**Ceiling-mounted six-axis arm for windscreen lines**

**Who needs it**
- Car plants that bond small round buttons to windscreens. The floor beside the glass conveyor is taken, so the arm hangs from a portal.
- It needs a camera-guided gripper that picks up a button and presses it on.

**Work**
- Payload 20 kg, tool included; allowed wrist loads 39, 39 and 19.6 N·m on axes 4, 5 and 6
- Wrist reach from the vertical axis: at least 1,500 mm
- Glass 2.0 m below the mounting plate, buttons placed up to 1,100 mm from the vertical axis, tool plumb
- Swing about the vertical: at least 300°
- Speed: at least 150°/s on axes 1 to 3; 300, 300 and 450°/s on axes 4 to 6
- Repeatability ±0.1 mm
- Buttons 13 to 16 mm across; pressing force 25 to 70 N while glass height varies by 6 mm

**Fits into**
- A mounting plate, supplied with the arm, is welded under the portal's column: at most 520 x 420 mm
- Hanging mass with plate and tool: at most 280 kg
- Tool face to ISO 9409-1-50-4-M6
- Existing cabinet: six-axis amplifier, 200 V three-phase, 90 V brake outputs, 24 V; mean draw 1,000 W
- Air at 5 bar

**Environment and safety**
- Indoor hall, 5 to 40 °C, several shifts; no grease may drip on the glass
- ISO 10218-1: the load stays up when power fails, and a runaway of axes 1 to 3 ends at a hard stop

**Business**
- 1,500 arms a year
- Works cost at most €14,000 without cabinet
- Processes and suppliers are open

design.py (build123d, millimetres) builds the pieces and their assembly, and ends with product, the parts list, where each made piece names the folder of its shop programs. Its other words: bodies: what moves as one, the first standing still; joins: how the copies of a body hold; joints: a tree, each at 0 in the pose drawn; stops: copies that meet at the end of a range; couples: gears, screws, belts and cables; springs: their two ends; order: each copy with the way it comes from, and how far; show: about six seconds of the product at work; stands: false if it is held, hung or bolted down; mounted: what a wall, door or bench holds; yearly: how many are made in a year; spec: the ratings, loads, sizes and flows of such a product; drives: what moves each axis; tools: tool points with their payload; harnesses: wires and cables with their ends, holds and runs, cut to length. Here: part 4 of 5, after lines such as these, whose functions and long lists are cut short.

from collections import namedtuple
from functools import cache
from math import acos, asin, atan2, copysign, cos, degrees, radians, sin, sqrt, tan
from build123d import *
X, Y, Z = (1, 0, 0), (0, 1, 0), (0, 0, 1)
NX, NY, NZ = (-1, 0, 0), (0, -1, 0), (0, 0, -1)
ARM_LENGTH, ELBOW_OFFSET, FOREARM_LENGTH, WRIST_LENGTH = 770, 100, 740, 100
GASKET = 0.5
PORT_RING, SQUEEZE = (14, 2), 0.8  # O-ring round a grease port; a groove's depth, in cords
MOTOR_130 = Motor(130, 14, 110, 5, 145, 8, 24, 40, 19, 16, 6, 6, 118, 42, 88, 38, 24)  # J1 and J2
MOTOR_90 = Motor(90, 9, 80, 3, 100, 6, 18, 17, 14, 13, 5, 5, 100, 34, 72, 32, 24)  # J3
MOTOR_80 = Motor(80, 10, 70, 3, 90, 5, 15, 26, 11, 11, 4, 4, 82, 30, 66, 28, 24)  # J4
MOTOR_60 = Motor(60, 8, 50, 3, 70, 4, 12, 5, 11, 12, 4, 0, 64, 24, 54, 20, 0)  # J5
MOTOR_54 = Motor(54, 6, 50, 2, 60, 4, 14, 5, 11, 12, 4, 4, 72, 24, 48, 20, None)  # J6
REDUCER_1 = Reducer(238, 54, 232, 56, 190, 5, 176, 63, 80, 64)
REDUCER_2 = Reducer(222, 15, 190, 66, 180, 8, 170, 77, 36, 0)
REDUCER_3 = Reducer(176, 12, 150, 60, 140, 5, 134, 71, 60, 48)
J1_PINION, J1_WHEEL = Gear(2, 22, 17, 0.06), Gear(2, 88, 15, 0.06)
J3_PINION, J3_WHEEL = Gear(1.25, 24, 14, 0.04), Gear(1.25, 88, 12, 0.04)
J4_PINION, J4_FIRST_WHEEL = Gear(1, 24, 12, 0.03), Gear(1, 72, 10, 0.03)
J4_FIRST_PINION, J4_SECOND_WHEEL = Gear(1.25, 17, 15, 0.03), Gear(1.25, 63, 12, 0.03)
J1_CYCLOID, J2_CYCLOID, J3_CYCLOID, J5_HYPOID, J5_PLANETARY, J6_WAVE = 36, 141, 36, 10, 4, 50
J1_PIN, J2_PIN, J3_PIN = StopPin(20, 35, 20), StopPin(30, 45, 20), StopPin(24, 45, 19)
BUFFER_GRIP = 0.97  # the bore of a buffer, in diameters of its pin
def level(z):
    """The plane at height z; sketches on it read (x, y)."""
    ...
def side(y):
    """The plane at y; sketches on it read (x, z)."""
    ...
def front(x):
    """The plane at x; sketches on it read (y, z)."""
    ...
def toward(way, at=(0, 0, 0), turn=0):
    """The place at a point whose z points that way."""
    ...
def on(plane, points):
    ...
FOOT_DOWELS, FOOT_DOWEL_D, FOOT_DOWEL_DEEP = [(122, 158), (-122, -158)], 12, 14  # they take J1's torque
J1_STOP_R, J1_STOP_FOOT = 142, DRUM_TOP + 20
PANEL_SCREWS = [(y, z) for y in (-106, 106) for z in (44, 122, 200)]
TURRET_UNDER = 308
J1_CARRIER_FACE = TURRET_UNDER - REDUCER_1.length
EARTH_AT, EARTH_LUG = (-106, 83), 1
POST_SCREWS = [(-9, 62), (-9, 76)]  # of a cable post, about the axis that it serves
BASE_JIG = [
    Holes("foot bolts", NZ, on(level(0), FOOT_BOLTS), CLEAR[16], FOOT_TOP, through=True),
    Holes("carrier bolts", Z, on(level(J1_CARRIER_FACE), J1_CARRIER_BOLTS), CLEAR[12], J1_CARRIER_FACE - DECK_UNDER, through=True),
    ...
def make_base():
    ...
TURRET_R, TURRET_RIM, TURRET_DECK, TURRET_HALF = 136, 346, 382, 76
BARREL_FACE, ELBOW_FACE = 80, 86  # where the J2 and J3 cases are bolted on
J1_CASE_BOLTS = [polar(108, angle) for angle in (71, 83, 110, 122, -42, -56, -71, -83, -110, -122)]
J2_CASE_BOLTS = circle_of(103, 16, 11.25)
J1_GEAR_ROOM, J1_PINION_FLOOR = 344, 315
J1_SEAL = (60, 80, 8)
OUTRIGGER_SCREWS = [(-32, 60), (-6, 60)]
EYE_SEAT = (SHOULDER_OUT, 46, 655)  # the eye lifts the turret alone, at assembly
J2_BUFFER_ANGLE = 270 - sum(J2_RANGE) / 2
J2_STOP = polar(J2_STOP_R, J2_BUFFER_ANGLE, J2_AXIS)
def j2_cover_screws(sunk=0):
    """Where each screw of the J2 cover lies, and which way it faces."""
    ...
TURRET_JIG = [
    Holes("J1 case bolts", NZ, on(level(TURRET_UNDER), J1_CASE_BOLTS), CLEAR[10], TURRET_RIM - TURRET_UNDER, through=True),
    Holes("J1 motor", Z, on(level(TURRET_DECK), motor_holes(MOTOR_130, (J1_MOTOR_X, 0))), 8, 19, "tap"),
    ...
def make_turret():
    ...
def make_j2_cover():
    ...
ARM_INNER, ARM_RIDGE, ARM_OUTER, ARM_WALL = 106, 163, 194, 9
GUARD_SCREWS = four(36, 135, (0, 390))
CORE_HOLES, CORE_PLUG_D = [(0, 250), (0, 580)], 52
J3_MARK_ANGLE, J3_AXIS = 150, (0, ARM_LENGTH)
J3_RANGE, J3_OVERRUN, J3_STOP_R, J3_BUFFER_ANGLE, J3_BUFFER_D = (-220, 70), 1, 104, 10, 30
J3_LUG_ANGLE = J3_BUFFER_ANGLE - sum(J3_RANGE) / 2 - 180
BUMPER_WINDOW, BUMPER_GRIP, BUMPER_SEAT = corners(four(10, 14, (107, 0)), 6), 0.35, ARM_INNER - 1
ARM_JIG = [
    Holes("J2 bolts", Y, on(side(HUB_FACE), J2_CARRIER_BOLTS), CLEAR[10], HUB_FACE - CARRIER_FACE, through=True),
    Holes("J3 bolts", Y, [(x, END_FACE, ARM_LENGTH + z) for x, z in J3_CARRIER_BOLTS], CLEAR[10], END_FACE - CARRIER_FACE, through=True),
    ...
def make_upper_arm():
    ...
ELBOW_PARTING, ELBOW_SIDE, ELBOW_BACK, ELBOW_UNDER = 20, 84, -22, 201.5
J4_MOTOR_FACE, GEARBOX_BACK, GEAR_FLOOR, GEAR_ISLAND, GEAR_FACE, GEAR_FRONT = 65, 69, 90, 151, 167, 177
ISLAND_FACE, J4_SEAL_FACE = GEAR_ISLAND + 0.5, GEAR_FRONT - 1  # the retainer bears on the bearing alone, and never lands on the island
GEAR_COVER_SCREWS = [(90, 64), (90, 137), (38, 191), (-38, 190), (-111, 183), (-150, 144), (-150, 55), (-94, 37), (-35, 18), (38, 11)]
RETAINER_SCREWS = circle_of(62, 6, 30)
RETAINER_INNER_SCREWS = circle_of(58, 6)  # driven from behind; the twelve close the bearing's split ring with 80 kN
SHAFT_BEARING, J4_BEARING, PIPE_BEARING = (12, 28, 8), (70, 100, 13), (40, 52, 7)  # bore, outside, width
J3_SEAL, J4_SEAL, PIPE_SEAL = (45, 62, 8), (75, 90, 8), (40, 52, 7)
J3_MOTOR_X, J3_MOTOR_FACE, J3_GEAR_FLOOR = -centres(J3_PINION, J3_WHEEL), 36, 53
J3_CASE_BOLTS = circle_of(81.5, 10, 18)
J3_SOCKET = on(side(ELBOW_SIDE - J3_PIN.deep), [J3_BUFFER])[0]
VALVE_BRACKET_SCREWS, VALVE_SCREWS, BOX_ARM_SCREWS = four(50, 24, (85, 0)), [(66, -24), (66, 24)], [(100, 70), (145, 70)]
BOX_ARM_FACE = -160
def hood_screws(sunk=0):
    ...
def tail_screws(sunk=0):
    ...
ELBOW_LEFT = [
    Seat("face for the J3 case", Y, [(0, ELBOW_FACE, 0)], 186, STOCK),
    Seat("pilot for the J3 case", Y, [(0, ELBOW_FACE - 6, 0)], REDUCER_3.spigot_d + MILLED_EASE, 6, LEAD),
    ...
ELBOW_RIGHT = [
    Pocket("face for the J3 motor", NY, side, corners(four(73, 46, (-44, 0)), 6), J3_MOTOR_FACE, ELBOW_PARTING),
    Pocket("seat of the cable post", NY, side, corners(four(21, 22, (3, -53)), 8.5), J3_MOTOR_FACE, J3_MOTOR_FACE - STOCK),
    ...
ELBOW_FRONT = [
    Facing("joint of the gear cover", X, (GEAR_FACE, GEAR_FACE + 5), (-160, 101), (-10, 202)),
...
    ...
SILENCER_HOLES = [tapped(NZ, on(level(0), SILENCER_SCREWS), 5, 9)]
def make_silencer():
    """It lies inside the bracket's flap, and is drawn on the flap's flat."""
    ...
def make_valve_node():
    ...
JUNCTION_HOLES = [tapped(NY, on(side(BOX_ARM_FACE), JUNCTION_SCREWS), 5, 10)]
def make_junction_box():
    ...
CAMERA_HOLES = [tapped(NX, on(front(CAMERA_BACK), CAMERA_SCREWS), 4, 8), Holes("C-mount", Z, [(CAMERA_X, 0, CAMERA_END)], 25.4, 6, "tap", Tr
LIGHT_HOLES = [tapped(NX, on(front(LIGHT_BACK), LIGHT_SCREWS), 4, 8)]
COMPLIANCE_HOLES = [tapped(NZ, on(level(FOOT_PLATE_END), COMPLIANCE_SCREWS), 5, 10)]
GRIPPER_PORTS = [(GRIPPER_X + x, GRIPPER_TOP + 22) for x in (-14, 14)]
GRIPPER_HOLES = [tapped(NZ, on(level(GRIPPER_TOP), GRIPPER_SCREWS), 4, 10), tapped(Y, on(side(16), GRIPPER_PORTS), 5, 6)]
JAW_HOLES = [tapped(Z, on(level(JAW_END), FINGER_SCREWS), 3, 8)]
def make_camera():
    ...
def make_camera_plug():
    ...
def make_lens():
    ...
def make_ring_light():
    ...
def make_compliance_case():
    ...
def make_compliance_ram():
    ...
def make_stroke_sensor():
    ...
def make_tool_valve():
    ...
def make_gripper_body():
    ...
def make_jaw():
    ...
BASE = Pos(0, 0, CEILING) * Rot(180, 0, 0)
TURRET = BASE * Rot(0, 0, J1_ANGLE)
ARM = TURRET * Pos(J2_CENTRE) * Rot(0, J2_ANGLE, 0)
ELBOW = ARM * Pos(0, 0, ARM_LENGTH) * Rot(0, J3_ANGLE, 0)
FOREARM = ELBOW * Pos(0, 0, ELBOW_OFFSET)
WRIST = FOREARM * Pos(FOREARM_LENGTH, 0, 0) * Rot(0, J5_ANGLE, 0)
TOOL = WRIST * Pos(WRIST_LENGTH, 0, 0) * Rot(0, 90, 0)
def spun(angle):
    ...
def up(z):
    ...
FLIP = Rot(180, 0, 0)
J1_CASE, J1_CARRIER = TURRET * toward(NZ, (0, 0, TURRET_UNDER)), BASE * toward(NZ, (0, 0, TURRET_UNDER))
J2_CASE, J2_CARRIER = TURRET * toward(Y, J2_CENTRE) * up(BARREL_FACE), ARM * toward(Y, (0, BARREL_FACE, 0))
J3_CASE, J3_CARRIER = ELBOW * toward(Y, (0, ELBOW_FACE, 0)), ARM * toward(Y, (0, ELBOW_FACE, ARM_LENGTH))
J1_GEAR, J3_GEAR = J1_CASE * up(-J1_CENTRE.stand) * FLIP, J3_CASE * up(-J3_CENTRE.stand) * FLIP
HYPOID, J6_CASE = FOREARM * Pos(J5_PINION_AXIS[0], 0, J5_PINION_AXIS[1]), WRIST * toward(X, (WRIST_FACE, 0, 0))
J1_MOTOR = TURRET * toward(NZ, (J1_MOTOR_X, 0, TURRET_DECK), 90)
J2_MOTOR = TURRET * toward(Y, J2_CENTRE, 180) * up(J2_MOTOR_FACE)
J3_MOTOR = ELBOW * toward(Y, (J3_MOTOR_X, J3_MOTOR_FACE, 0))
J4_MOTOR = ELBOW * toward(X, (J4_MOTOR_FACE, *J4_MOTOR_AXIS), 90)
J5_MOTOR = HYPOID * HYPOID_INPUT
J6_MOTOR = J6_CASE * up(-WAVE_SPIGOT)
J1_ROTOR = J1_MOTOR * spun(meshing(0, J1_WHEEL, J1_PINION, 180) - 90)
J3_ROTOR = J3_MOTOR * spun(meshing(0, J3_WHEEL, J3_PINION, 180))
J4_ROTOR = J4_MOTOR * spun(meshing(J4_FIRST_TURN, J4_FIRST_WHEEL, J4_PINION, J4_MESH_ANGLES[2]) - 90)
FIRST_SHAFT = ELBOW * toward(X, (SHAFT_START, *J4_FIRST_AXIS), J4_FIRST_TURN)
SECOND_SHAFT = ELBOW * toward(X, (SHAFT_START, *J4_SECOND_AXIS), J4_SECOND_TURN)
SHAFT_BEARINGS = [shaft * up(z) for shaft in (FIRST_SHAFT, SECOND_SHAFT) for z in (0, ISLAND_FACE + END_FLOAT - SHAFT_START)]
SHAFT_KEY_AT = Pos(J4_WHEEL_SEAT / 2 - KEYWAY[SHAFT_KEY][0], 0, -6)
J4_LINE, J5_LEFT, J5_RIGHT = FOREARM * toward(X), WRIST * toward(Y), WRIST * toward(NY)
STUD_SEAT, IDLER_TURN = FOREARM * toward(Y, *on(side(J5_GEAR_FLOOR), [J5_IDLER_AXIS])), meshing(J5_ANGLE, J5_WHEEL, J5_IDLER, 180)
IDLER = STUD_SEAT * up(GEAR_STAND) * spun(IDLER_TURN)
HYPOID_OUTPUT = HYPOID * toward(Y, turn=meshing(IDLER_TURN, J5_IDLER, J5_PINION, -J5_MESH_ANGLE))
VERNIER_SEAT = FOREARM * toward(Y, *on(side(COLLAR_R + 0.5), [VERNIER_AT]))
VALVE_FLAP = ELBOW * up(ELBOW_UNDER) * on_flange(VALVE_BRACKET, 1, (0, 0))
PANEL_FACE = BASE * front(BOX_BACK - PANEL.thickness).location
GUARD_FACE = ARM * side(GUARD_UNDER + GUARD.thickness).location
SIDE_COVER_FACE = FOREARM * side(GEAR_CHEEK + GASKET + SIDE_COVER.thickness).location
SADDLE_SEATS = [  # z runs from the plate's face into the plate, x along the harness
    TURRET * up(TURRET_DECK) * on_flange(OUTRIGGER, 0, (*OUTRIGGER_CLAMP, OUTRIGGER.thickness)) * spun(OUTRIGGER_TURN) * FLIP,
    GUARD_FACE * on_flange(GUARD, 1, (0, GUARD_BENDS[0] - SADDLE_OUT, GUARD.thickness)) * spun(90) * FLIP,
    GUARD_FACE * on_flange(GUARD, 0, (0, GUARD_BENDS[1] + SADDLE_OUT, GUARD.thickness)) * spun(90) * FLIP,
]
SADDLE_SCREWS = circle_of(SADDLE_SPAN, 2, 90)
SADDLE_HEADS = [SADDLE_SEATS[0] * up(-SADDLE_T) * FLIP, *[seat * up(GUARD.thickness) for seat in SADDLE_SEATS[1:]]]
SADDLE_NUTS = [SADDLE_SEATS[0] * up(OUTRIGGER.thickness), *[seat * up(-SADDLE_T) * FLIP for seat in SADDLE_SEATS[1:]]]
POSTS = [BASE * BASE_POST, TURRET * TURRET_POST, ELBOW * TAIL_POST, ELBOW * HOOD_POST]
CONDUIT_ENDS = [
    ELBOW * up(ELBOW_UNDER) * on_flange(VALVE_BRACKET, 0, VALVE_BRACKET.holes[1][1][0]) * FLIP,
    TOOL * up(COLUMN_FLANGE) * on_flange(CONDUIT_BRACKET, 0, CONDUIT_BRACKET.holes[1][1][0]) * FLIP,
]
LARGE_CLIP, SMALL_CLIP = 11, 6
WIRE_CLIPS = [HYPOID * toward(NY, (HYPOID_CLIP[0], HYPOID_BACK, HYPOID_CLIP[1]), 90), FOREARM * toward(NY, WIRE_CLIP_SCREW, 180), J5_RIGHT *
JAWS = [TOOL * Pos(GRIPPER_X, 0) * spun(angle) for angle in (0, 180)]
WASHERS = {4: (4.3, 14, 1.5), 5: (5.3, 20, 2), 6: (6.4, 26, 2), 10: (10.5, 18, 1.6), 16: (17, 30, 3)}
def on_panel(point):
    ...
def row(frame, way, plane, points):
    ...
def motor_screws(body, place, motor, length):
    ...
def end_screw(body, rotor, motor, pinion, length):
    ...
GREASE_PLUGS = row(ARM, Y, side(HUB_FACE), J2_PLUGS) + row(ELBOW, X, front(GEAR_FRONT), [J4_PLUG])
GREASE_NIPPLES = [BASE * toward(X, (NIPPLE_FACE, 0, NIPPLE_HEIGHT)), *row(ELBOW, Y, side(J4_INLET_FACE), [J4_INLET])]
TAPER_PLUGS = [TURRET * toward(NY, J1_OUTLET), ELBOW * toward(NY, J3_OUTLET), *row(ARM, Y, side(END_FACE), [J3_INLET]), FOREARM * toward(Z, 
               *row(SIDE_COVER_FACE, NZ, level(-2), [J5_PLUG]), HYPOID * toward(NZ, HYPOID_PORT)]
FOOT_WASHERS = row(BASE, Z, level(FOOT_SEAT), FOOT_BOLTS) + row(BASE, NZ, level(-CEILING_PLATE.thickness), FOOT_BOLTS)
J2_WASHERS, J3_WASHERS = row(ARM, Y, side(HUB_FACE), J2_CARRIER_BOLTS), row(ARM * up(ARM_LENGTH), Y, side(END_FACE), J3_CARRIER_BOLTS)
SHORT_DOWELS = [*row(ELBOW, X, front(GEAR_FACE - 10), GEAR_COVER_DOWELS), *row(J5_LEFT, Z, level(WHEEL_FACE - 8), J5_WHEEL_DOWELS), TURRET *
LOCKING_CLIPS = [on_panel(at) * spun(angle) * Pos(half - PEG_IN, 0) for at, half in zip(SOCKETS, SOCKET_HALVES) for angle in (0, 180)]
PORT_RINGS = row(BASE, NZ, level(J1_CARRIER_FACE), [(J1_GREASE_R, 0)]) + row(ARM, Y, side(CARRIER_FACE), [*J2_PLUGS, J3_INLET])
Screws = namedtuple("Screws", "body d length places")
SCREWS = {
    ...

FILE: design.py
    "panel": Screws("base", 5, 12, [on_panel(p) for p in PANEL_SCREWS]),
    "panel parts": Screws("base", 4, 10, [on_panel(p) * up(SOCKET_FLANGE) for p in PANEL_TAPS]),
    "earth": Screws("base", 6, 16, [on_panel(EARTH_AT) * up(EARTH_LUG)]),
    **{f"post {k}": Screws(body, 5, 12, row(post, Z, level(CABLE_POST.thickness), POST_SCREWS)) for k, (body, post) in enumerate(zip(("base", "turret", "elbow", "elbow"), POSTS), 1)},
    "J1 gear": Screws("J1 input", 6, 16, row(J1_GEAR, Z, level(J1_CENTRE.web), J1_CENTRE.screws)),
    "J1 case": Screws("turret", 10, 55, row(TURRET, Z, level(TURRET_RIM), J1_CASE_BOLTS)),
    "J1 motor": motor_screws("turret", J1_MOTOR, MOTOR_130, 30),
    "J1 pinion": end_screw("J1 rotor", J1_ROTOR, MOTOR_130, J1_PINION, 16),
    "J2 motor": motor_screws("turret", J2_MOTOR, MOTOR_130, 30),
    "J2 input": Screws("J2 rotor", 6, 20, [J2_CASE * up(J2_INPUT_WEB)]),
    "J2 case": Screws("turret", 8, 30, row(J2_CASE, Z, level(REDUCER_2.flange), J2_CASE_BOLTS)),
    "J2 cover": Screws("turret", 5, 10, [TURRET * toward(way, at) for at, way in j2_cover_screws()]),
    "outrigger": Screws("turret", 6, 16, row(TURRET, Z, level(TURRET_DECK + OUTRIGGER.thickness), OUTRIGGER_SCREWS)),
    **{f"saddle {k}": Screws(body, 5, plate.thickness + 11, row(seat, Z, level(0), SADDLE_SCREWS))
       for k, (body, plate, seat) in enumerate(zip(("turret", "arm", "arm"), (OUTRIGGER, GUARD, GUARD), SADDLE_HEADS), 1)},
    "J2 carrier": Screws("arm", 10, 50, [seat * up(WASHERS[10][2]) for seat in J2_WASHERS]),
    "J3 carrier": Screws("arm", 10, 55, [seat * up(WASHERS[10][2]) for seat in J3_WASHERS]),
    "guard": Screws("arm", 6, 16, row(GUARD_FACE, NZ, level(0), GUARD_SCREWS)),
    "J3 gear": Screws("J3 input", 5, 16, row(J3_GEAR, Z, level(J3_CENTRE.web), J3_CENTRE.screws)),
    "J3 case": Screws("elbow", 6, 25, row(J3_CASE, Z, level(REDUCER_3.flange), J3_CASE_BOLTS)),
    "J3 motor": motor_screws("elbow", J3_MOTOR, MOTOR_90, 18),
    "J3 pinion": end_screw("J3 rotor", J3_ROTOR, MOTOR_90, J3_PINION, 12),
    "J4 motor": motor_screws("elbow", J4_MOTOR, MOTOR_80, 20),
    "J4 pinion": end_screw("J4 rotor", J4_ROTOR, MOTOR_80, J4_PINION, 10),
    **{f"gear cover, {hand}": Screws("elbow", 6, 16, row(ELBOW, X, front(GEAR_FRONT - 5), [p for p in GEAR_COVER_SCREWS if (p[1] > ELBOW_OFFSET) == outer])) for hand, outer in (("outer", True), ("inner", False))},
    "retainer": Screws("elbow", 6, 30, row(FOREARM, X, front(GEAR_FRONT - 7), RETAINER_SCREWS)),
    "retainer, inner": Screws("elbow", 6, 20, row(FOREARM, NX, front(GEAR_ISLAND - RETAINER_WEB), RETAINER_INNER_SCREWS)),
    "J3 cover": Screws("elbow", 4, 10, [ELBOW * toward(way, at) for at, way in hood_screws()]),
    "tail cover": Screws("elbow", 4, 10, [ELBOW * toward(way, at) for at, way in tail_screws()]),
    "valve bracket": Screws("elbow", 6, 16, row(ELBOW, Z, level(VALVE_TOP), VALVE_BRACKET_SCREWS)),
    "valve block": Screws("elbow", 5, 20, row(ELBOW, Z, level(VALVE_TOP + VALVE_WEB), VALVE_SCREWS)),
    "silencer": Screws("elbow", 5, 12, row(VALVE_FLAP, NZ, level(0), SILENCER_SCREWS)),
    "box arm": Screws("elbow", 6, 16, row(ELBOW, NY, side(BOX_ARM_FACE - BOX_ARM.thickness), BOX_ARM_SCREWS)),
    "junction box": Screws("elbow", 5, 12, row(ELBOW, NY, side(BOX_ARM_FACE - BOX_ARM.thickness), JUNCTION_SCREWS)),
    "spindle": Screws("forearm", 6, 75, row(J4_LINE, NZ, level(RING_BACK), SPINDLE_SCREWS)),
    "hypoid": Screws("forearm", 6, 20, row(HYPOID, Y, side(HYPOID_HEADS), HYPOID_SCREWS)),
    "J5 pinion": Screws("J5 pinion", 6, 16, row(HYPOID_OUTPUT, Z, level(HYPOID_FLANGE + J5_FLANGED.web), HUB_SCREWS)),
    "idler stud": Screws("forearm", 6, 16, row(STUD_SEAT, Z, level(STUD_WEB), HUB_SCREWS)),
    "vernier": Screws("forearm", 3, 8, row(VERNIER_SEAT, Z, level(VERNIER.thickness), VERNIER_SCREWS)),
    "J5 motor": motor_screws("forearm", J5_MOTOR, MOTOR_60, 16),
    "side cover": Screws("forearm", 4, 10, row(SIDE_COVER_FACE, NZ, level(3.5), SIDE_COVER_SCREWS)),
    "cable cover": Screws("forearm", 4, 10, row(FOREARM, NY, side(CABLE_CHEEK - GASKET - CABLE_COVER.thickness), CABLE_COVER_SCREWS)),
    "wire clips": Screws("forearm", 4, 10, [clip * up(2.5) for clip in WIRE_CLIPS[:2]]),
    "trunnion clip": Screws("wrist", 4, 10, [WIRE_CLIPS[2] * up(2.5)]),
    "J5 wheel": Screws("wrist", 6, 35, row(J5_LEFT, Z, level(WHEEL_FACE + J5_WEB), J5_WHEEL_SCREWS)),
    "trunnion": Screws("wrist", 4, 25, row(J5_RIGHT, Z, level(TRUNNION_FACE + TRUNNION_END), TRUNNION_SCREWS)),
    "J6 motor": motor_screws("wrist", J6_MOTOR, MOTOR_54, 12),
    "wave generator": Screws("J6 rotor", 4, 12, [J6_MOTOR * on_seat(MOTOR_54) * up(WAVE_HUB)]),
    "J6 case": Screws("wrist", 4, 35, row(J6_CASE, Z, level(WAVE_WEB), J6_CASE_SCREWS)),
    "tool flange": Screws("tool", 4, 12, row(TOOL, Z, level(-4.5), FLANGE_SCREWS)),
    "adapter": Screws("tool", 6, 20, row(TOOL, Z, level(11), FLANGE_BOLTS)),
    "column": Screws("tool", 6, 25, [TOOL * Pos(x, y, COLUMN_FLANGE + 3 * (y > 0)) for x, y in COLUMN_SCREWS]),
    "camera": Screws("tool", 4, 20, row(TOOL, NX, front(CAMERA_BACK - 14), CAMERA_SCREWS)),
    "fence": Screws("tool", 3, 8, row(TOOL, Y, side(CAMERA_HALF + CAMERA_FENCE.thickness), FENCE_SCREWS)),
    "light": Screws("tool", 4, 12, row(TOOL, NX, front(LIGHT_BACK - 6), LIGHT_SCREWS)),
    "mounts": Screws("tool", 5, 20, row(TOOL, X, front(COLUMN_FRONT + 10), CAMERA_MOUNT_SCREWS + LIGHT_MOUNT_SCREWS)),
    "foot plate": Screws("tool", 5, 16, row(TOOL, Z, level(COLUMN_END + 6), FOOT_PLATE_SCREWS)),
    "compliance unit": Screws("tool", 5, 20, row(TOOL, NZ, level(COLUMN_END), COMPLIANCE_SCREWS)),
    "tool valve": Screws("tool", 4, 16, row(TOOL, NZ, level(COLUMN_END - 6), TOOL_VALVE_SCREWS)),
    "gripper": Screws("gripper", 4, 12, row(TOOL, NZ, level(GRIPPER_TOP - 6), GRIPPER_SCREWS)),
    **{f"finger {k}": Screws(f"jaw {k}", 3, 12, row(jaw, Z, level(JAW_END + 6), FINGER_SCREWS)) for k, jaw in enumerate(JAWS, 1)},
}


def screw_places(d, length):
    return [place for screws in SCREWS.values() if (screws.d, screws.length) == (d, length) for place in screws.places]


def screw_names(joint):
    """The copies that make one screwed joint."""
    screws = SCREWS[joint]
    first = screw_places(screws.d, screws.length).index(screws.places[0]) + 1
    return [f"Screw M{screws.d}x{screws.length}-{n}" for n in range(first, first + len(screws.places))]


if __name__ == "__main__":
    assembly = Compound(children=[
        BASE * make_base(),  # Base-1
        BASE * up(-CEILING_PLATE.thickness) * make_sheet(CEILING_PLATE, CEILING_PLATE_JIG),  # Ceiling plate-1
        *[place * make_washer(*WASHERS[16]) for place in FOOT_WASHERS],  # Foot washer
        *[place * make_nut(16) for place in [seat * up(WASHERS[16][2]) for seat in FOOT_WASHERS[4:]]],  # Foot nut
        *[place * make_dowel(28, FOOT_DOWEL_D) for place in row(BASE, Z, level(-CEILING_PLATE.thickness), FOOT_DOWELS)],  # Dowel 12x28
        *[place * make_grease_nipple() for place in GREASE_NIPPLES],  # Grease nipple
        BASE * make_milled(J1_STOP),  # J1 stop-1
        TURRET * toward(NZ, (J1_STOP_R, 0, TURRET_UNDER + J1_PIN.deep)) * make_stop_pin(J1_PIN),  # Stop pin-1
        PANEL_FACE * make_sheet(PANEL, PANEL_JIG),  # Connector panel-1
        on_panel(SOCKETS[0]) * make_panel_socket(SOCKET_HALVES[0]),  # Power socket-1
        on_panel(SOCKETS[1]) * make_panel_socket(SOCKET_HALVES[1]),  # Signal socket-1
        on_panel(SOCKETS[0]) * up(SOCKET_HEIGHT) * make_hood(SOCKET_HALVES[0]),  # Power hood-1
        on_panel(SOCKETS[1]) * up(SOCKET_HEIGHT) * make_hood(SOCKET_HALVES[1]),  # Signal hood-1
        *[place * make_locking_clip() for place in LOCKING_CLIPS],  # Locking clip
        on_panel(BATTERY_AT) * make_battery_case(),  # Battery case-1
        on_panel(AIR_INLET) * make_air_bulkhead(),  # Air bulkhead-1
        on_panel(AIR_INLET) * up(-PANEL.thickness) * FLIP * make_nut(14),  # Bulkhead nut-1
        *[place * make_o_ring(*PORT_RING) for place in [port * in_groove(PORT_RING, 0, -1) for port in PORT_RINGS]],  # Port O-ring
        *[place * make_sheet(CABLE_POST) for place in POSTS[:3]],  # Cable post
        POSTS[3] * make_sheet(TALL_POST),  # Tall cable post-1
        J1_CASE * make_case(REDUCER_1),  # J1 reducer case-1
        J1_CARRIER * make_carrier(REDUCER_1),  # J1 reducer carrier-1
        J1_CASE * make_input_sleeve(REDUCER_1, J1_CENTRE),  # J1 reducer input-1
        J1_CASE * in_groove(case_ring(REDUCER_1), 0, -1) * make_o_ring(*case_ring(REDUCER_1)),  # J1 case O-ring-1
        J1_CARRIER * in_groove(carrier_ring(REDUCER_1), REDUCER_1.length, 1) * make_o_ring(*carrier_ring(REDUCER_1)),  # J1 carrier O-ring-1
        BASE * up(J1_CARRIER_FACE) * make_pipe(J1_PIPE),  # J1 cable pipe-1
        J1_GEAR * make_centre_gear(J1_CENTRE),  # J1 centre gear-1
        TURRET * make_turret(),  # Turret-1
        TURRET * up(J1_GEAR_ROOM + J1_SEAL[2]) * FLIP * make_lip_seal(*J1_SEAL),  # J1 lip seal-1
        J1_MOTOR * make_stator(MOTOR_130),  # J1 stator-1
        J1_MOTOR * make_brake(MOTOR_130),  # J1 brake-1
        J1_MOTOR * make_encoder(MOTOR_130),  # J1 encoder-1
        J1_ROTOR * make_rotor(MOTOR_130),  # J1 rotor-1
        J1_ROTOR * on_seat(MOTOR_130) * make_keyed_gear("J1 pinion"),  # J1 pinion-1
        J1_ROTOR * on_seat(MOTOR_130) * up(J1_PINION.width) * make_washer(*WASHERS[6]),  # J1 end washer-1
        J2_MOTOR * make_stator(MOTOR_130),  # J2 stator-1
        J2_MOTOR * make_brake(MOTOR_130),  # J2 brake-1
        J2_MOTOR * make_encoder(MOTOR_130),  # J2 encoder-1
        J2_MOTOR * make_rotor(MOTOR_130),  # J2 rotor-1
        *[place * make_key(6, 14) for place in [J1_ROTOR * in_key_seat(MOTOR_130), J2_MOTOR * in_key_seat(MOTOR_130)]],  # Key 6x14
        *[place * make_o_ring(*motor_ring(MOTOR_130)) for place in [m * in_groove(motor_ring(MOTOR_130), 0, 1) for m in (J1_MOTOR, J2_MOTOR)]],  # Large motor O-ring
        J2_CASE * make_case(REDUCER_2),  # J2 reducer case-1
        J2_CARRIER * make_carrier(REDUCER_2),  # J2 reducer carrier-1
        J2_MOTOR * on_seat(MOTOR_130) * make_j2_input(),  # J2 reducer input-1
        J2_CASE * in_groove(case_ring(REDUCER_2), 0, -1) * make_o_ring(*case_ring(REDUCER_2)),  # J2 case O-ring-1
        J2_CARRIER * in_groove(carrier_ring(REDUCER_2), REDUCER_2.length, 1) * make_o_ring(*carrier_ring(REDUCER_2)),  # J2 carrier O-ring-1
        TURRET * make_j2_cover(),  # J2 motor cover-1
        TURRET * Pos(EYE_SEAT) * make_eye_bolt(),  # Eye bolt-1
        TURRET * toward(Y, *on(side(BARREL_FACE - J2_PIN.deep), [J2_STOP])) * make_stop_pin(J2_PIN),  # J2 stop pin-1
        J2_CASE * spun(-J2_BUFFER_ANGLE) * make_sheet(J2_BUFFER),  # J2 buffer-1
        ELBOW * toward(Y, J3_SOCKET) * make_stop_pin(J3_PIN),  # J3 stop pin-1
        ELBOW * toward(Y, J3_SOCKET) * up(J3_PIN.deep) * make_washer(BUFFER_GRIP * J3_PIN.d, J3_BUFFER_D, J3_PIN.proud),  # J3 buffer-1
        ARM * side(BUMPER_SEAT).location * Pos(J3_AXIS) * spun(J3_LUG_ANGLE) * make_sheet(J3_BUMPER),  # J3 bumper-1
        TURRET * up(TURRET_DECK) * make_sheet(OUTRIGGER),  # Cable outrigger-1
        *[place * make_sheet(SADDLE) for place in [seat * up(-BUNDLE - SADDLE_T) for seat in SADDLE_SEATS]],  # Cable saddle
        *[place * make_nut(5) for place in [nut for seat in SADDLE_NUTS for nut in row(seat, Z, level(0), SADDLE_SCREWS)]],  # Saddle nut
        ARM * make_upper_arm(),  # Upper arm-1
        *[place * make_washer(*WASHERS[10]) for place in J2_WASHERS + J3_WASHERS],  # Arm washer
        *[place * make_core_plug() for place in row(ARM, NY, side(ARM_INNER + 7), CORE_HOLES)],  # Core plug
        *[place * make_screw_plug() for place in [seat * up(1) for seat in GREASE_PLUGS]],  # Grease plug
        *[place * make_washer(10.2, 14, 1) for place in GREASE_PLUGS],  # Plug sealing ring
        *[place * make_washer(6.7, 11, 1) for place in [head * up(-1) for head in SCREWS["retainer"].places]],  # Bonded washer
        *[place * make_taper_plug() for place in TAPER_PLUGS],  # Taper plug
        GUARD_FACE * make_sheet(GUARD),  # Cable guard-1
        J3_CASE * make_case(REDUCER_3),  # J3 reducer case-1
        J3_CARRIER * make_carrier(REDUCER_3),  # J3 reducer carrier-1
        J3_CASE * make_input_sleeve(REDUCER_3, J3_CENTRE),  # J3 reducer input-1
        J3_CASE * in_groove(case_ring(REDUCER_3), 0, -1) * make_o_ring(*case_ring(REDUCER_3)),  # J3 case O-ring-1
        J3_CARRIER * up(REDUCER_3.length) * FLIP * make_pipe(J3_PIPE),  # J3 cable pipe-1
        J3_GEAR * make_centre_gear(J3_CENTRE),  # J3 centre gear-1
        ELBOW * make_elbow_housing(),  # Elbow housing-1
        ELBOW * toward(Y) * up(J3_GEAR_FLOOR - J3_SEAL[2]) * make_lip_seal(*J3_SEAL),  # J3 lip seal-1
        J3_MOTOR * make_stator(MOTOR_90),  # J3 stator-1
        J3_MOTOR * make_brake(MOTOR_90),  # J3 brake-1
        J3_MOTOR * make_encoder(MOTOR_90),  # J3 encoder-1
        J3_ROTOR * make_rotor(MOTOR_90),  # J3 rotor-1
        J3_MOTOR * in_groove(motor_ring(MOTOR_90), 0, 1) * make_o_ring(*motor_ring(MOTOR_90)),  # J3 motor O-ring-1
        J3_ROTOR * on_seat(MOTOR_90) * make_keyed_gear("J3 pinion"),  # J3 pinion-1
        J3_ROTOR * in_key_seat(MOTOR_90) * make_key(5, 10),  # Key 5x10-1
        J3_ROTOR * on_seat(MOTOR_90) * up(J3_PINION.width) * make_washer(*WASHERS[5]),  # J3 end washer-1
        ELBOW * make_j3_cover(),  # J3 motor cover-1
        ELBOW * make_tail_cover(),  # Tail cover-1
        J4_MOTOR * make_stator(MOTOR_80),  # J4 stator-1
        J4_MOTOR * make_brake(MOTOR_80),  # J4 brake-1
        J4_MOTOR * make_encoder(MOTOR_80),  # J4 encoder-1
        J4_ROTOR * make_rotor(MOTOR_80),  # J4 rotor-1
        J4_MOTOR * in_groove(motor_ring(MOTOR_80), 0, 1) * make_o_ring(*motor_ring(MOTOR_80)),  # J4 motor O-ring-1
        J4_ROTOR * on_seat(MOTOR_80) * make_keyed_gear("J4 pinion"),  # J4 pinion-1
        J4_ROTOR * in_key_seat(MOTOR_80) * make_key(4, 10),  # Key 4x10-1
        J4_ROTOR * on_seat(MOTOR_80) * up(J4_PINION.width) * make_washer(*WASHERS[4]),  # J4 end washer-1

        FIRST_SHAFT * make_pinion_shaft(J4_FIRST),  # J4 first pinion shaft-1
        FIRST_SHAFT * up(J4_FIRST.shoulder - J4_FIRST_WHEEL.width) * make_keyed_gear("J4 first wheel"),  # J4 first wheel-1
        FIRST_SHAFT * up(J4_FIRST.shoulder) * SHAFT_KEY_AT * make_key(5, 10),  # Key 5x10-2
        SECOND_SHAFT * make_pinion_shaft(J4_SECOND),  # J4 second pinion shaft-1
        SECOND_SHAFT * up(J4_SECOND.shoulder - J4_SECOND_WHEEL.width) * make_keyed_gear("J4 second wheel"),  # J4 second wheel-1
        SECOND_SHAFT * up(J4_SECOND.shoulder) * SHAFT_KEY_AT * make_key(5, 10),  # Key 5x10-3
        *[place * make_inner_ring(*SHAFT_BEARING) for place in SHAFT_BEARINGS],  # Shaft bearing inner
        *[place * make_outer_ring(*SHAFT_BEARING) for place in SHAFT_BEARINGS],  # Shaft bearing outer
        ELBOW * make_gear_cover(),  # J4 gear cover-1
        *[place * make_dowel(16) for place in SHORT_DOWELS],  # Dowel 6x16
        J4_LINE * up(GEAR_ISLAND) * make_inner_ring(*J4_BEARING),  # J4 bearing inner-1
        J4_LINE * up(GEAR_ISLAND) * make_outer_ring(*J4_BEARING),  # J4 bearing outer-1
        J4_LINE * up(GEAR_ISLAND) * FLIP * make_retainer(),  # J4 bearing retainer-1
        J4_LINE * up(J4_SEAL_FACE) * FLIP * make_lip_seal(*J4_SEAL),  # J4 lip seal-1
        J4_LINE * up(GEAR_FLOOR - PIPE_SEAL[2]) * make_lip_seal(*PIPE_SEAL),  # J4 pipe seal-1
        J4_LINE * up(GEAR_FLOOR - 14) * make_inner_ring(*PIPE_BEARING),  # Pipe bearing inner-1
        J4_LINE * up(GEAR_FLOOR - 14) * make_outer_ring(*PIPE_BEARING),  # Pipe bearing outer-1
        J4_LINE * up(RING_BACK) * make_ring_gear(),  # J4 ring gear-1
        J4_LINE * up(J4_PIPE_END) * make_pipe(J4_PIPE),  # J4 cable pipe-1
        J4_LINE * up(GEAR_ISLAND) * make_spindle(),  # J4 spindle-1
        J4_LINE * Pos(*SPINDLE_DOWEL, FOREARM_ROOT - 40) * make_dowel(50),  # Dowel 6x50-1
        FOREARM * make_forearm(),  # Forearm-1
        J4_LINE * up(BUSH_SHOULDER) * make_pipe(CABLE_BUSH),  # J4 cable bush-1
        J5_MOTOR * make_stator(MOTOR_60),  # J5 stator-1
        J5_MOTOR * make_brake(MOTOR_60),  # J5 brake-1
        J5_MOTOR * make_encoder(MOTOR_60),  # J5 encoder-1
        J5_MOTOR * make_rotor(MOTOR_60),  # J5 rotor-1
        J5_MOTOR * in_key_seat(MOTOR_60) * make_key(4, 10),  # Key 4x10-2
        HYPOID * make_hypoid_case(),  # J5 gearbox case-1
        J5_MOTOR * on_seat(MOTOR_60) * make_hypoid_input(),  # J5 gearbox input-1
        HYPOID_OUTPUT * make_hypoid_output(),  # J5 gearbox output-1
        J5_MOTOR * on_seat(MOTOR_60) * toward(Y, (0, MOTOR_60.seat / 2 + 4, SET_SCREW)) * make_set_screw(),  # Set screw M4x4-1
        HYPOID_OUTPUT * up(HYPOID_FLANGE) * make_centre_gear(J5_FLANGED),  # J5 pinion-1
        IDLER * make_idler(),  # J5 idler-1
        IDLER * make_outer_ring(*IDLER_BEARING),  # Idler bearing outer-1
        IDLER * make_inner_ring(*IDLER_BEARING),  # Idler bearing inner-1
        STUD_SEAT * make_washer(40.1, 50, GEAR_STAND),  # Idler shim-1
        STUD_SEAT * make_idler_stud(),  # Idler stud-1
        VERNIER_SEAT * make_sheet(VERNIER),  # J4 vernier-1
        FOREARM * make_j5_scale(),  # J5 scale-1
        SIDE_COVER_FACE * make_sheet(SIDE_COVER, SIDE_COVER_HOLES),  # J5 gear cover-1
        FOREARM * side(GEAR_CHEEK + GASKET).location * make_sheet(J5_GASKET),  # J5 cover gasket-1
        FOREARM * side(CABLE_CHEEK - GASKET).location * make_sheet(CABLE_COVER),  # Wrist cable cover-1
        FOREARM * side(CABLE_CHEEK).location * make_sheet(CABLE_GASKET),  # Cable cover gasket-1
        WIRE_CLIPS[0] * make_wire_clip(LARGE_CLIP),  # Large wire clip-1
        *[place * make_wire_clip(SMALL_CLIP) for place in WIRE_CLIPS[1:]],  # Small wire clip
        J5_LEFT * up(FORK_HALF) * make_lip_seal(*J5_SEAL),  # J5 lip seal-1
        J5_LEFT * up(J5_SHOULDER) * make_inner_ring(*J5_BEARING),  # J5 bearing inner-1
        J5_LEFT * up(J5_SHOULDER) * make_outer_ring(*J5_BEARING),  # J5 bearing outer-1
        J5_LEFT * up(WHEEL_FACE) * make_j5_wheel(),  # J5 wheel-1
        J5_LEFT * up(WHEEL_FACE + J5_WHEEL_END - END_CAP[1]) * make_end_cap(),  # J5 end cap-1
        J5_RIGHT * up(FAR_BEARING) * make_inner_ring(*PIPE_BEARING),  # Trunnion bearing inner-1
        J5_RIGHT * up(FAR_BEARING) * make_snap_ring_outer(),  # Trunnion bearing outer-1
        J5_RIGHT * up(TRUNNION_FACE) * make_trunnion(),  # J5 trunnion-1
        J5_RIGHT * up(FAR_BEARING + PIPE_BEARING[2]) * make_washer(40.1, 43.5, TRUNNION_SHIM),  # Trunnion shim-1
        WRIST * make_wrist_body(),  # Wrist body-1
        J6_MOTOR * make_stator(MOTOR_54),  # J6 stator-1
        J6_MOTOR * make_brake(MOTOR_54),  # J6 brake-1
        J6_MOTOR * make_encoder(MOTOR_54),  # J6 encoder-1
        J6_MOTOR * make_rotor(MOTOR_54),  # J6 rotor-1
        J6_MOTOR * in_key_seat(MOTOR_54) * make_key(4, 10),  # Key 4x10-3
        J6_CASE * make_wave_case(),  # J6 reducer case-1
        J6_MOTOR * on_seat(MOTOR_54) * make_wave_generator(),  # J6 wave generator-1
        TOOL * up(WRIST_FACE - WRIST_LENGTH) * make_flexspline(),  # J6 flexspline-1
        TOOL * make_tool_flange(),  # Tool flange-1
        TOOL * Pos(*FLANGE_DOWEL, -16) * make_dowel(24),  # Dowel 6x24-1
        TOOL * make_tool_adapter(),  # Tool adapter-1
        TOOL * make_milled(TOOL_COLUMN),  # Tool column-1
        TOOL * make_milled(CAMERA_MOUNT),  # Camera mount-1
        TOOL * make_camera(),  # Camera-1
        TOOL * side(CAMERA_HALF + CAMERA_FENCE.thickness).location * make_sheet(CAMERA_FENCE),  # Camera fence-1
        TOOL * toward(NZ, (CAMERA_X, -6, CAMERA_TOP)) * make_camera_plug(),  # Camera plug-1
        TOOL * Pos(CAMERA_X, 0, CAMERA_END) * make_lens(),  # Lens-1
        TOOL * make_milled(LIGHT_MOUNT),  # Light mount-1
        TOOL * make_ring_light(),  # Ring light-1
        TOOL * make_milled(FOOT_PLATE),  # Tool foot plate-1
        TOOL * make_tool_valve(),  # Flow regulator-1
        TOOL * make_compliance_case(),  # Compliance case-1
        TOOL * make_compliance_ram(),  # Compliance ram-1
        TOOL * Pos(GRIPPER_X, 0, COMPLIANCE_SPRING[0]) * make_washer(10.8, 14, COMPLIANCE_SPRING[1] - COMPLIANCE_SPRING[0]),  # Compliance spring-1
        TOOL * make_stroke_sensor(),  # Stroke sensor-1
        TOOL * make_gripper_body(),  # Gripper body-1
        *[place * make_air_fitting() for place in row(TOOL, Y, side(16), GRIPPER_PORTS)],  # Air fitting
        *[place * make_jaw() for place in JAWS],  # Gripper jaw
        *[place * make_milled(FINGER) for place in JAWS],  # Finger
        TOOL * up(COLUMN_FLANGE) * make_sheet(CONDUIT_BRACKET),  # Conduit bracket-1
        *[place * make_conduit_fitting() for place in CONDUIT_ENDS],  # Conduit fitting
        *[place * make_lock_nut() for place in [seat * up(-plate.thickness) * FLIP for seat, plate in zip(CONDUIT_ENDS, (VALVE_BRACKET, CONDUIT_BRACKET))]],  # Lock nut
        ELBOW * up(ELBOW_UNDER) * make_sheet(VALVE_BRACKET),  # Valve bracket-1
        ELBOW * make_valve_block(),  # Valve block-1
        ELBOW * make_valve_node(),  # Valve block node-1
        VALVE_FLAP * up(VALVE_BRACKET.thickness) * make_silencer(),  # Valve block silencer-1
        ELBOW * side(BOX_ARM_FACE).location * make_sheet(BOX_ARM),  # Box arm-1
        ELBOW * make_junction_box(),  # Junction box-1
        *[place * make_screw(3, 8) for place in screw_places(3, 8)],  # Screw M3x8
        *[place * make_screw(3, 12) for place in screw_places(3, 12)],  # Screw M3x12
        *[place * make_screw(4, 10) for place in screw_places(4, 10)],  # Screw M4x10
        *[place * make_screw(4, 12) for place in screw_places(4, 12)],  # Screw M4x12
        *[place * make_screw(4, 16) for place in screw_places(4, 16)],  # Screw M4x16
        *[place * make_screw(4, 20) for place in screw_places(4, 20)],  # Screw M4x20
        *[place * make_screw(4, 25) for place in screw_places(4, 25)],  # Screw M4x25
        *[place * make_screw(4, 35) for place in screw_places(4, 35)],  # Screw M4x35
        *[place * make_screw(5, 10) for place in screw_places(5, 10)],  # Screw M5x10
        *[place * make_screw(5, 12) for place in screw_places(5, 12)],  # Screw M5x12
        *[place * make_screw(5, 14) for place in screw_places(5, 14)],  # Screw M5x14
        *[place * make_screw(5, 16) for place in screw_places(5, 16)],  # Screw M5x16
        *[place * make_screw(5, 20) for place in screw_places(5, 20)],  # Screw M5x20
        *[place * make_screw(6, 16) for place in screw_places(6, 16)],  # Screw M6x16
        *[place * make_screw(6, 18) for place in screw_places(6, 18)],  # Screw M6x18
        *[place * make_screw(6, 20) for place in screw_places(6, 20)],  # Screw M6x20
        *[place * make_screw(6, 25) for place in screw_places(6, 25)],  # Screw M6x25
        *[place * make_screw(6, 30) for place in screw_places(6, 30)],  # Screw M6x30
        *[place * make_screw(6, 35) for place in screw_places(6, 35)],  # Screw M6x35
        *[place * make_screw(6, 75) for place in screw_places(6, 75)],  # Screw M6x75
        *[place * make_screw(8, 30) for place in screw_places(8, 30)],  # Screw M8x30
        *[place * make_screw(10, 50) for place in screw_places(10, 50)],  # Screw M10x50
        *[place * make_screw(10, 55) for place in screw_places(10, 55)],  # Screw M10x55
        *[place * make_screw(12, 35) for place in screw_places(12, 35)],  # Screw M12x35
        *[place * make_screw(12, 40) for place in screw_places(12, 40)],  # Screw M12x40
        *[place * make_screw(16, 70) for place in screw_places(16, 70)],  # Screw M16x70
    ])


# ================================================================ product
def at(frame, *point):
    return [round(v, 3) for v in (frame * Pos(*point)).position]


def way(frame, direction):
    return [round(v, 6) for v in ((frame * Pos(direction)).position - frame.position).normalized()]


def made(name, material, finish, *setups):
    return {name: {"folder": name.lower().replace(" ", "_"), "material": material, "finish": finish, **({"threads": threads(*setups)} if setups else {})}}


def bought(what, grams, finish, material="steel", tapped_holes=()):
    return {"bought": what, "grams": grams, "finish": finish, "material": material, **({"threads": list(tapped_holes)} if tapped_holes else {})}


def servo(axis, motor, rating, brake, grams):
    what = f"AC servo motor {motor.square} mm, 200 V, {rating}, with oil-tight front, 90 V spring brake of {brake} N m and absolute encoder"
    return {
        f"{axis} stator": bought(what, round(0.58 * grams), BLACK),
        f"{axis} rotor": bought(what, round(0.2 * grams), "steel", tapped_holes=threads(rotor_holes(motor))),
        f"{axis} brake": bought(what, round(0.18 * grams), BLACK),
        f"{axis} encoder": bought(what, round(0.04 * grams), "#c8281e plastic", "PBT-GF30"),
    }


def cycloid(axis, reducer, what, grams, centre=None):
    return {
        f"{axis} reducer case": bought(what, grams[0], BLACK, tapped_holes=threads(CASE_HOLES[reducer])),
        f"{axis} reducer carrier": bought(what, grams[1], "steel", tapped_holes=threads(CARRIER_HOLES[reducer])),
        f"{axis} reducer input": bought(what, grams[2], "steel", tapped_holes=threads(sleeve_holes(centre)) if centre else ()),
        f"{axis} case O-ring": o_ring(case_ring(reducer)),
    }


def bearing(name, what, grams):
    return {f"{name} inner": bought(what, round(0.42 * grams), "ground steel", "bearing steel"), f"{name} outer": bought(what, round(0.58 * grams), "ground steel", "bearing steel")}


def o_ring(ring):
    return {"bought": f"ORING {ring[0]}x{ring[1]}"}


def hinge(name, on_body, moves, place, travel=None):
    return {"name": name, "type": "hinge", "on": on_body, "moves": moves, "at": at(place, 0, 0, 0), "axis": way(place, Z), **({"range": travel} if travel else {})}


def mesh(follows, drive, ratio, follower, driver, **more):
    return {"follows": follows, "drive": drive, "ratio": ratio, "between": [follower, driver], **more}


def copies(names):
    """Copies from a list with commas; a name without a number is the first copy."""
    return [name if name[0] == "@" or name.rpartition("-")[2].isdigit() else f"{name}-1" for name in names.split(", ")]


def numbered(name, first, last):
    return ", ".join(f"{name}-{n}" for n in range(first, last + 1))


def put(names, frame=None, direction=Z, travel=60):
    return {"put": copies(names), **({"from": way(frame, direction), "travel": travel} if frame else {})}


def put_from_side(names, frame, direction, travel, side_way):
    """A step that brings its copies in sideways, and then along their axis."""
    return {"put": copies(names), "path": [[round(length * v, 3) for v in way(frame, along)] for along, length in ((direction, travel), (side_way, 200))]}


def screw_in(*joints):
    """The steps that drive the screws of these joints, one for each way in."""
    steps = []
    for joint in joints:
        ways = {}
        for name, place in zip(screw_names(joint), SCREWS[joint].places):
            ways.setdefault(tuple(way(place, Z)), []).append(name)
        steps += [{"put": names, "from": list(direction), "travel": SCREWS[joint].length + 5} for direction, names in ways.items()]
    return steps


def group(name, *steps):
    return {"group": name, "steps": list(steps)}


def motor_unit(axis):
    return put(f"{axis} stator, {axis} rotor, {axis} brake, {axis} encoder")


def geared_motor(axis, rotor, key, ring):
    """A motor gets its pinion on the bench, and then goes into its pilot."""
    bench = [motor_unit(axis), put(ring, rotor), put(key, rotor, X, 20), put(f"{axis} pinion", rotor), put(f"{axis} end washer", rotor), *screw_in(f"{axis} pinion")]
    return [group(f"{axis} motor", *bench), put(f"@{axis} motor", rotor, NZ, 90), *screw_in(f"{axis} motor")]


def rings(name, n=1):
    return f"{name} inner-{n}, {name} outer-{n}"


YELLOW, YELLOW_PLASTIC, BLACK = "#e3d018 paint", "#dcc410 plastic", "#18181a paint"
TEMPERED_STEEL, BAR_ALLOY, SHEET_ALLOY = "alloy steel 42CrMo4", "aluminium 6061-T6", "aluminium 5052-H32"
CAST_ALLOY = "aluminium A356"
# No machine here grinds flanks. So all gears are hobbed in tempered steel and nitrided, which has no quench, and their fits are ground last
GEARS = [*KEYED_GEARS, "J1 centre gear", "J3 centre gear", "J4 first pinion shaft", "J4 second pinion shaft", "J4 ring gear", "J5 pinion", "J5 idler", "J5 wheel"]
HYPOID_UNIT = f"right-angle servo gearbox 60 mm with flange output, hypoid {J5_HYPOID} to 1 and planetary {J5_PLANETARY} to 1, 35 N m, 80 peak, 2 arcmin"
WAVE_UNIT = f"strain wave reducer, cup unit 20 with crossed roller bearing, {J6_WAVE} to 1, 25 N m"
GRIPPER_UNIT = "pneumatic parallel gripper, 20 mm cylinder, 8 mm stroke, 45 N"
COMPLIANCE_UNIT = f"axial compliance unit 39 mm, {COMPLIANCE_STROKE} mm stroke, 28 to 60 N, with 24 V stroke sensor"
VALVE_UNIT = "valve terminal 24 V, two 5/2 double-solenoid valves, with silencers and its connector node"  # one valve works the gripper, and stays put without power; one is spare

PIECES = {
    **made("Base", "cast iron", YELLOW, BASE_JIG),
    **made("Turret", "cast iron", YELLOW, TURRET_JIG),
    **made("Upper arm", CAST_ALLOY, YELLOW, ARM_JIG),
    **made("Elbow housing", CAST_ALLOY, YELLOW, ELBOW_LEFT, ELBOW_RIGHT, ELBOW_FRONT, ELBOW_BOTTOM, ELBOW_JIG),
    **made("J4 gear cover", CAST_ALLOY, YELLOW, GEAR_COVER_BACK),
    **made("Forearm", CAST_ALLOY, YELLOW, FOREARM_JIG),
    **made("Wrist body", CAST_ALLOY, YELLOW, WRIST_MOUTH, WRIST_LEFT, WRIST_RIGHT),
    **{k: v for name in ("J2 motor cover", "J3 motor cover", "Tail cover") for k, v in made(name, "ABS V0", YELLOW_PLASTIC).items()},
    **{k: v for name in (*GEARS, "J4 bearing retainer", "Idler stud") for k, v in made(name, TEMPERED_STEEL, "steel").items()},
    **{k: v for name in ("J1 cable pipe", "J3 cable pipe", "J4 cable pipe", "J4 spindle", "J5 trunnion") for k, v in made(name, "steel C45", "steel").items()},
    **{k: v for name in ("Stop pin", "J2 stop pin", "J3 stop pin") for k, v in made(name, TEMPERED_STEEL, "blackened steel").items()},
    **{k: v for name in ("Cable guard", "Cable saddle", "J4 vernier") for k, v in made(name, "steel DC01", YELLOW).items()},
    **{k: v for name in ("Connector panel", "Cable outrigger", "J1 stop") for k, v in made(name, "mild steel S235", YELLOW).items()},
    **{k: v for name in ("J5 cover gasket", "Cable cover gasket") for k, v in made(name, "card", "#4a4a46 plastic").items()},  # oil-proof gasket paper
    **{k: v for name in ("J5 gear cover", "Wrist cable cover") for k, v in made(name, SHEET_ALLOY, YELLOW).items()},
    **{k: v for name in ("Valve bracket", "Box arm", "Conduit bracket", "Camera fence") for k, v in made(name, SHEET_ALLOY, "aluminium").items()},
    **{k: v for name in ("Tool adapter", "Tool column", "Camera mount", "Light mount", "Tool foot plate", "Finger") for k, v in made(name, BAR_ALLOY, "aluminium").items()},
    **{k: v for name in ("Cable post", "Tall cable post") for k, v in made(name, "mild steel S235", "zinc steel").items()},
    **{k: v for name in ("J2 buffer", "J3 bumper") for k, v in made(name, "TPU", "black rubber").items()},  # 60 Shore D
    **made("J4 cable bush", "acetal (POM)", "black plastic"),
    **made("Tool flange", "steel C45", "blackened steel"),
    **made("Ceiling plate", "mild steel S235", "#ddd5b4 paint"),
    **servo("J1", MOTOR_130, "2.5 kW, 8 N m, 4000 rpm", 12, 9600),
    **servo("J2", MOTOR_130, "2.5 kW, 8 N m, 4000 rpm", 12, 9600),
    **servo("J3", MOTOR_90, "1 kW, 4 N m, 4000 rpm", 4.5, 5200),
    **servo("J4", MOTOR_80, "0.5 kW, 1.6 N m, 4000 rpm", 2.4, 2900),
    **servo("J5", MOTOR_60, "0.4 kW, 1.1 N m, 4000 rpm", 1.3, 1500),
    **servo("J6", MOTOR_54, "0.2 kW, 0.65 N m, 4500 rpm", 0.8, 1200),
    **cycloid("J1", REDUCER_1, f"hollow cycloidal reducer 100C with main bearings, {J1_CYCLOID} to 1, 980 N m", (7600, 9400, 1100), J1_CENTRE),
    **cycloid("J2", REDUCER_2, f"cycloidal reducer 100N with main bearings, {J2_CYCLOID} to 1, 1000 N m", (4900, 10200, 220)),
    **cycloid("J3", REDUCER_3, f"hollow cycloidal reducer 42C with main bearings, {J3_CYCLOID} to 1, 410 N m", (3200, 5000, 550), J3_CENTRE),
    "J5 gearbox case": bought(HYPOID_UNIT, 950, "aluminium", "aluminium", threads(HYPOID_HOLES)),
    "J5 gearbox input": bought(HYPOID_UNIT, 45, "steel", tapped_holes=threads(HYPOID_INPUT_HOLES)),
    "J5 gearbox output": bought(HYPOID_UNIT, 360, "steel", tapped_holes=threads(HYPOID_OUTPUT_HOLES)),
    "J6 reducer case": bought(WAVE_UNIT, 760, BLACK, tapped_holes=threads(WAVE_CASE_HOLES)),
    "J6 wave generator": bought(WAVE_UNIT, 110, "steel"),
    "J6 flexspline": bought(WAVE_UNIT, 380, "blackened steel", tapped_holes=threads(WAVE_OUTPUT_HOLES)),
    **bearing("J4 bearing", "crossed roller bearing 70 x 100 x 13, split outer ring, 27.7 kN", 350),

    **bearing("J5 bearing", "ball bearing 61910 C3, 50 x 72 x 12", 130),
    **bearing("Pipe bearing", "ball bearing 61808-2RS, 40 x 52 x 7", 32),
    **bearing("Trunnion bearing", "ball bearing 61808-2RS NR C3, 40 x 52 x 7, with snap ring", 34),
    **bearing("Shaft bearing", "ball bearing 6001, 12 x 28 x 8", 21),
    **bearing("Idler bearing", "crossed roller bearing 40 x 65 x 10, split inner ring, 10.6 kN", 150),
    **{name: bought("rotary shaft seal {} x {} x {}, type A, nbr".format(*size), grams, "black rubber", "rubber")
       for name, size, grams in (("J1 lip seal", J1_SEAL, 36), ("J3 lip seal", J3_SEAL, 24), ("J4 lip seal", J4_SEAL, 34), ("J4 pipe seal", PIPE_SEAL, 13), ("J5 lip seal", J5_SEAL, 11))},
    "J5 end cap": bought("sealing end cap {} x {}, nbr".format(*END_CAP), 9, "black rubber", "rubber"),
    "J1 carrier O-ring": o_ring(carrier_ring(REDUCER_1)),
    "J2 carrier O-ring": o_ring(carrier_ring(REDUCER_2)),
    "Port O-ring": o_ring(PORT_RING),
    "Large motor O-ring": o_ring(motor_ring(MOTOR_130)),
    "J3 motor O-ring": o_ring(motor_ring(MOTOR_90)),
    "J4 motor O-ring": o_ring(motor_ring(MOTOR_80)),
    **{f"Screw M{s.d}x{s.length}": {"bought": f"ISO4762 M{s.d}x{s.length}", "finish": "zinc steel" if s.d in (3, 16) else "blackened steel"} for s in SCREWS.values()},
    **{f"Key {key}x{length}": bought(f"parallel key DIN 6885 A {key} x {key} x {length}", grams, "steel") for key, length, grams in ((4, 10, 1.1), (5, 10, 1.8), (6, 14, 3.6))},
    **{f"{axis} end washer": bought("shaft end washer {} x {} x {}".format(*WASHERS[d]), grams, "blackened steel") for axis, d, grams in (("J1", 6, 8), ("J3", 5, 4.6), ("J4", 4, 1.6))},
    "Foot washer": {"bought": "ISO7089 M16"},
    "Dowel 6x16": {"bought": "ISO2338 6x16"},
    "Dowel 6x24": {"bought": "ISO2338 6x24"},
    "Dowel 12x28": {"bought": "ISO2338 12x28"},
    "Dowel 6x50": {"bought": "ISO2338 6x50"},
    "Foot nut": {"bought": "ISO4032 M16"},
    "Set screw M4x4": {"bought": "ISO4026 M4x4"},
    "Saddle nut": {"bought": "ISO7040 M5"},
    "Bulkhead nut": {"bought": "ISO4035 M14x1"},
    "Arm washer": bought("hardened washer ISO 7092 10.5 x 18 x 1.6, 300 HV", 2.1, "blackened steel"),
    "Idler shim": bought("shim ring DIN 988 40 x 50 x 1", 5.5, "steel"),
    "Trunnion shim": bought("bearing shim ring 40 x 43.5, from a set of 0.2 to 0.8", 0.9, "steel"),
    "Plug sealing ring": bought("flat sealing ring DIN 7603 10 x 14 x 1, aluminium, for M10", 0.2, "aluminium", "aluminium"),
    "Bonded washer": bought("bonded sealing washer 6.7 x 11 x 1, steel ring with nbr lip, for M6", 0.4, "zinc steel"),
    "Taper plug": bought("taper screw plug DIN906 M8x1, steel, hexagon socket 4", 2.5, "blackened steel", tapped_holes=thread(8, 1, 0, -8)),
    "Core plug": bought("cup core plug DIN 443, 52 mm", 26, "zinc steel"),
    "Eye bolt": bought("eye bolt DIN580 M10, 230 kg, steel C15E, zinc-plated", 100, "zinc steel", tapped_holes=thread(10, 1.5, 0, -17)),
    "Grease nipple": bought("short cone grease nipple, M10x1", 6, "zinc steel", tapped_holes=thread(10, 1, 0, -5.5)),
    "Grease plug": bought("screw plug DIN908 M10x1, steel, hexagon socket 5", 7, "blackened steel", tapped_holes=thread(10, 1, 0, -8)),
    "J3 buffer": bought(f"polyurethane buffer sleeve for a {J3_PIN.d} mm pin, {J3_BUFFER_D} x {J3_PIN.proud}, 95 Shore A", 6, "black rubber", "TPU"),
    "J5 scale": bought("self-adhesive scale strip 34 x 7, black anodised", 0.3, BLACK, "aluminium"),
    "Power socket": bought("heavy-duty bulkhead connector 16B, 6 crimp contacts of 40 A and 36 of 10 A, 250 V", 250, "#8d9094 paint", "aluminium"),
    "Signal socket": bought("heavy-duty bulkhead connector 10B, 42 gold crimp contacts, 250 V, 10 A", 190, "#8d9094 paint", "aluminium"),
    "Power hood": bought("heavy-duty hood plug 16B with insert and gland", 270, "#8d9094 paint", "aluminium"),
    "Signal hood": bought("heavy-duty hood plug 10B with insert and gland", 210, "#8d9094 paint", "aluminium"),
    "Locking clip": bought("spring locking clip for heavy-duty housings 10B to 24B", 26, "zinc steel"),
    "Battery case": bought("panel battery case with cap and four D cells, 6 V", 680, "black plastic", "ABS"),
    "Air bulkhead": bought("push-in bulkhead union, 8 to 6 mm, M14x1", 26, "nickel", "brass", thread(14, 1, 0, -16)),
    "Air fitting": bought("push-in fitting M5, 4 mm", 5, "nickel", "brass", thread(5, 0.8, 0, -4)),
    "Large wire clip": bought(f"nylon P-clip {LARGE_CLIP} mm, M4", 1, "black plastic", "PA6"),
    "Small wire clip": bought(f"nylon P-clip {SMALL_CLIP} mm, M4", 1, "black plastic", "PA6"),
    "Conduit fitting": bought("swivel fitting for corrugated conduit, M40x1.5", 62, "black plastic", "PA6", thread(40, 1.5, 0, -12)),
    "Lock nut": bought("hex lock nut M40x1.5, 46 across flats, 5 high", 22, "nickel", "brass", thread(40, 1.5, 0, 5, False)),
    "Valve block": bought(VALVE_UNIT, 900, "#d5d6d4 paint", "aluminium"),
    "Valve block node": bought(VALVE_UNIT, 240, "#5c6064 plastic", "PA6"),
    "Valve block silencer": bought(VALVE_UNIT, 60, "#d5d6d4 paint", "aluminium", threads(SILENCER_HOLES)),
    "Junction box": bought("distribution box 24 V with light output, sensor input and FireWire repeater, 76 x 64 x 50", 190, "#d9dde2 plastic", "PC", threads(JUNCTION_HOLES)),
    "Camera": bought("machine vision camera, C-mount, FireWire, 24 V 3 W", 110, "#7a1422 paint", "aluminium", threads(CAMERA_HOLES)),
    "Camera plug": bought("FireWire plug, moulded", 9, "#e8321e plastic", "PVC"),
    "Lens": bought("C-mount lens, 16 mm", 65, BLACK, "aluminium", thread(25.4, 0.794, 0, -4)),
    "Ring light": bought("LED ring light 24 V 4 W, 60 mm square", 150, BLACK, "aluminium", threads(LIGHT_HOLES)),
    "Flow regulator": bought("twin pneumatic flow regulator, 4 mm", 60, "aluminium", "aluminium"),
    "Compliance case": bought(COMPLIANCE_UNIT, 90, "aluminium", "aluminium", threads(COMPLIANCE_HOLES)),
    "Compliance ram": bought(COMPLIANCE_UNIT, 100, "aluminium", "aluminium"),
    "Compliance spring": bought(COMPLIANCE_UNIT, 7, "steel", "spring steel"),  # wire 1.6, 55 long when free, 4 N/mm
    "Stroke sensor": bought(COMPLIANCE_UNIT, 25, "black plastic", "PA6"),
    "Gripper body": bought(GRIPPER_UNIT, 240, "aluminium", "aluminium", threads(GRIPPER_HOLES)),
    "Gripper jaw": bought(GRIPPER_UNIT, 35, "steel", tapped_holes=threads(JAW_HOLES)),
}

BODIES = {  # without their screws
    "base": f"Base, Ceiling plate, {numbered('Foot washer', 1, 8)}, {numbered('Foot nut', 1, 4)}, Dowel 12x28-1, Dowel 12x28-2, Grease nipple-1, J1 stop, "
        f"Connector panel, Power socket, Signal socket, Power hood, Signal hood, {numbered('Locking clip', 1, 4)}, Battery case, Air bulkhead, Bulkhead nut, "
        "Port O-ring-1, Cable post-1, J1 reducer carrier, J1 carrier O-ring, J1 cable pipe",
    "arm": f"{numbered('Port O-ring', 2, 5)}, J2 reducer carrier, J2 carrier O-ring, Cable saddle-2, Cable saddle-3, Saddle nut-3, Saddle nut-4, "
        "Saddle nut-5, Saddle nut-6, Upper arm, Core plug-1, Core plug-2, Grease plug-1, Grease plug-2, Grease plug-3, Plug sealing ring-1, "
        f"Plug sealing ring-2, Plug sealing ring-3, Cable guard, J3 reducer carrier, J3 cable pipe, J3 bumper, Taper plug-3, {numbered('Arm washer', 1, 20)}",
    "turret": "Cable post-2, J1 reducer case, J1 case O-ring, Turret, J1 lip seal, J1 stator, J1 brake, J1 encoder, J2 stator, J2 brake, J2 encoder, "
        "Large motor O-ring-1, Large motor O-ring-2, J2 reducer case, J2 case O-ring, J2 motor cover, Eye bolt, Stop pin-1, J2 stop pin, J2 buffer, "
        "Dowel 6x16-5, Cable outrigger, Cable saddle-1, Saddle nut-1, Saddle nut-2, Taper plug-1",
    "elbow": f"Cable post-3, Tall cable post, J3 stop pin, J3 buffer, Grease nipple-2, Grease plug-4, Plug sealing ring-4, {numbered('Bonded washer', 1, 6)}, Taper plug-2, "
        "J3 reducer case, J3 case O-ring, Elbow housing, J3 lip seal, J3 stator, J3 brake, J3 encoder, J3 motor O-ring, J3 motor cover, Tail cover, J4 stator, "
        "J4 brake, J4 encoder, J4 motor O-ring, Shaft bearing outer-1, Shaft bearing outer-2, Shaft bearing outer-3, Shaft bearing outer-4, J4 gear cover, "
        "Dowel 6x16-1, Dowel 6x16-2, J4 bearing outer, J4 bearing retainer, J4 lip seal, J4 pipe seal, Pipe bearing outer, "
        "Conduit fitting-1, Lock nut-1, Valve bracket, Valve block, Valve block node, Valve block silencer, Box arm, Junction box",
    "J1 input": "J1 reducer input, J1 centre gear",
    "J1 rotor": "J1 rotor, J1 pinion, J1 end washer, Key 6x14-1",
    "J2 rotor": "J2 rotor, Key 6x14-2, J2 reducer input",
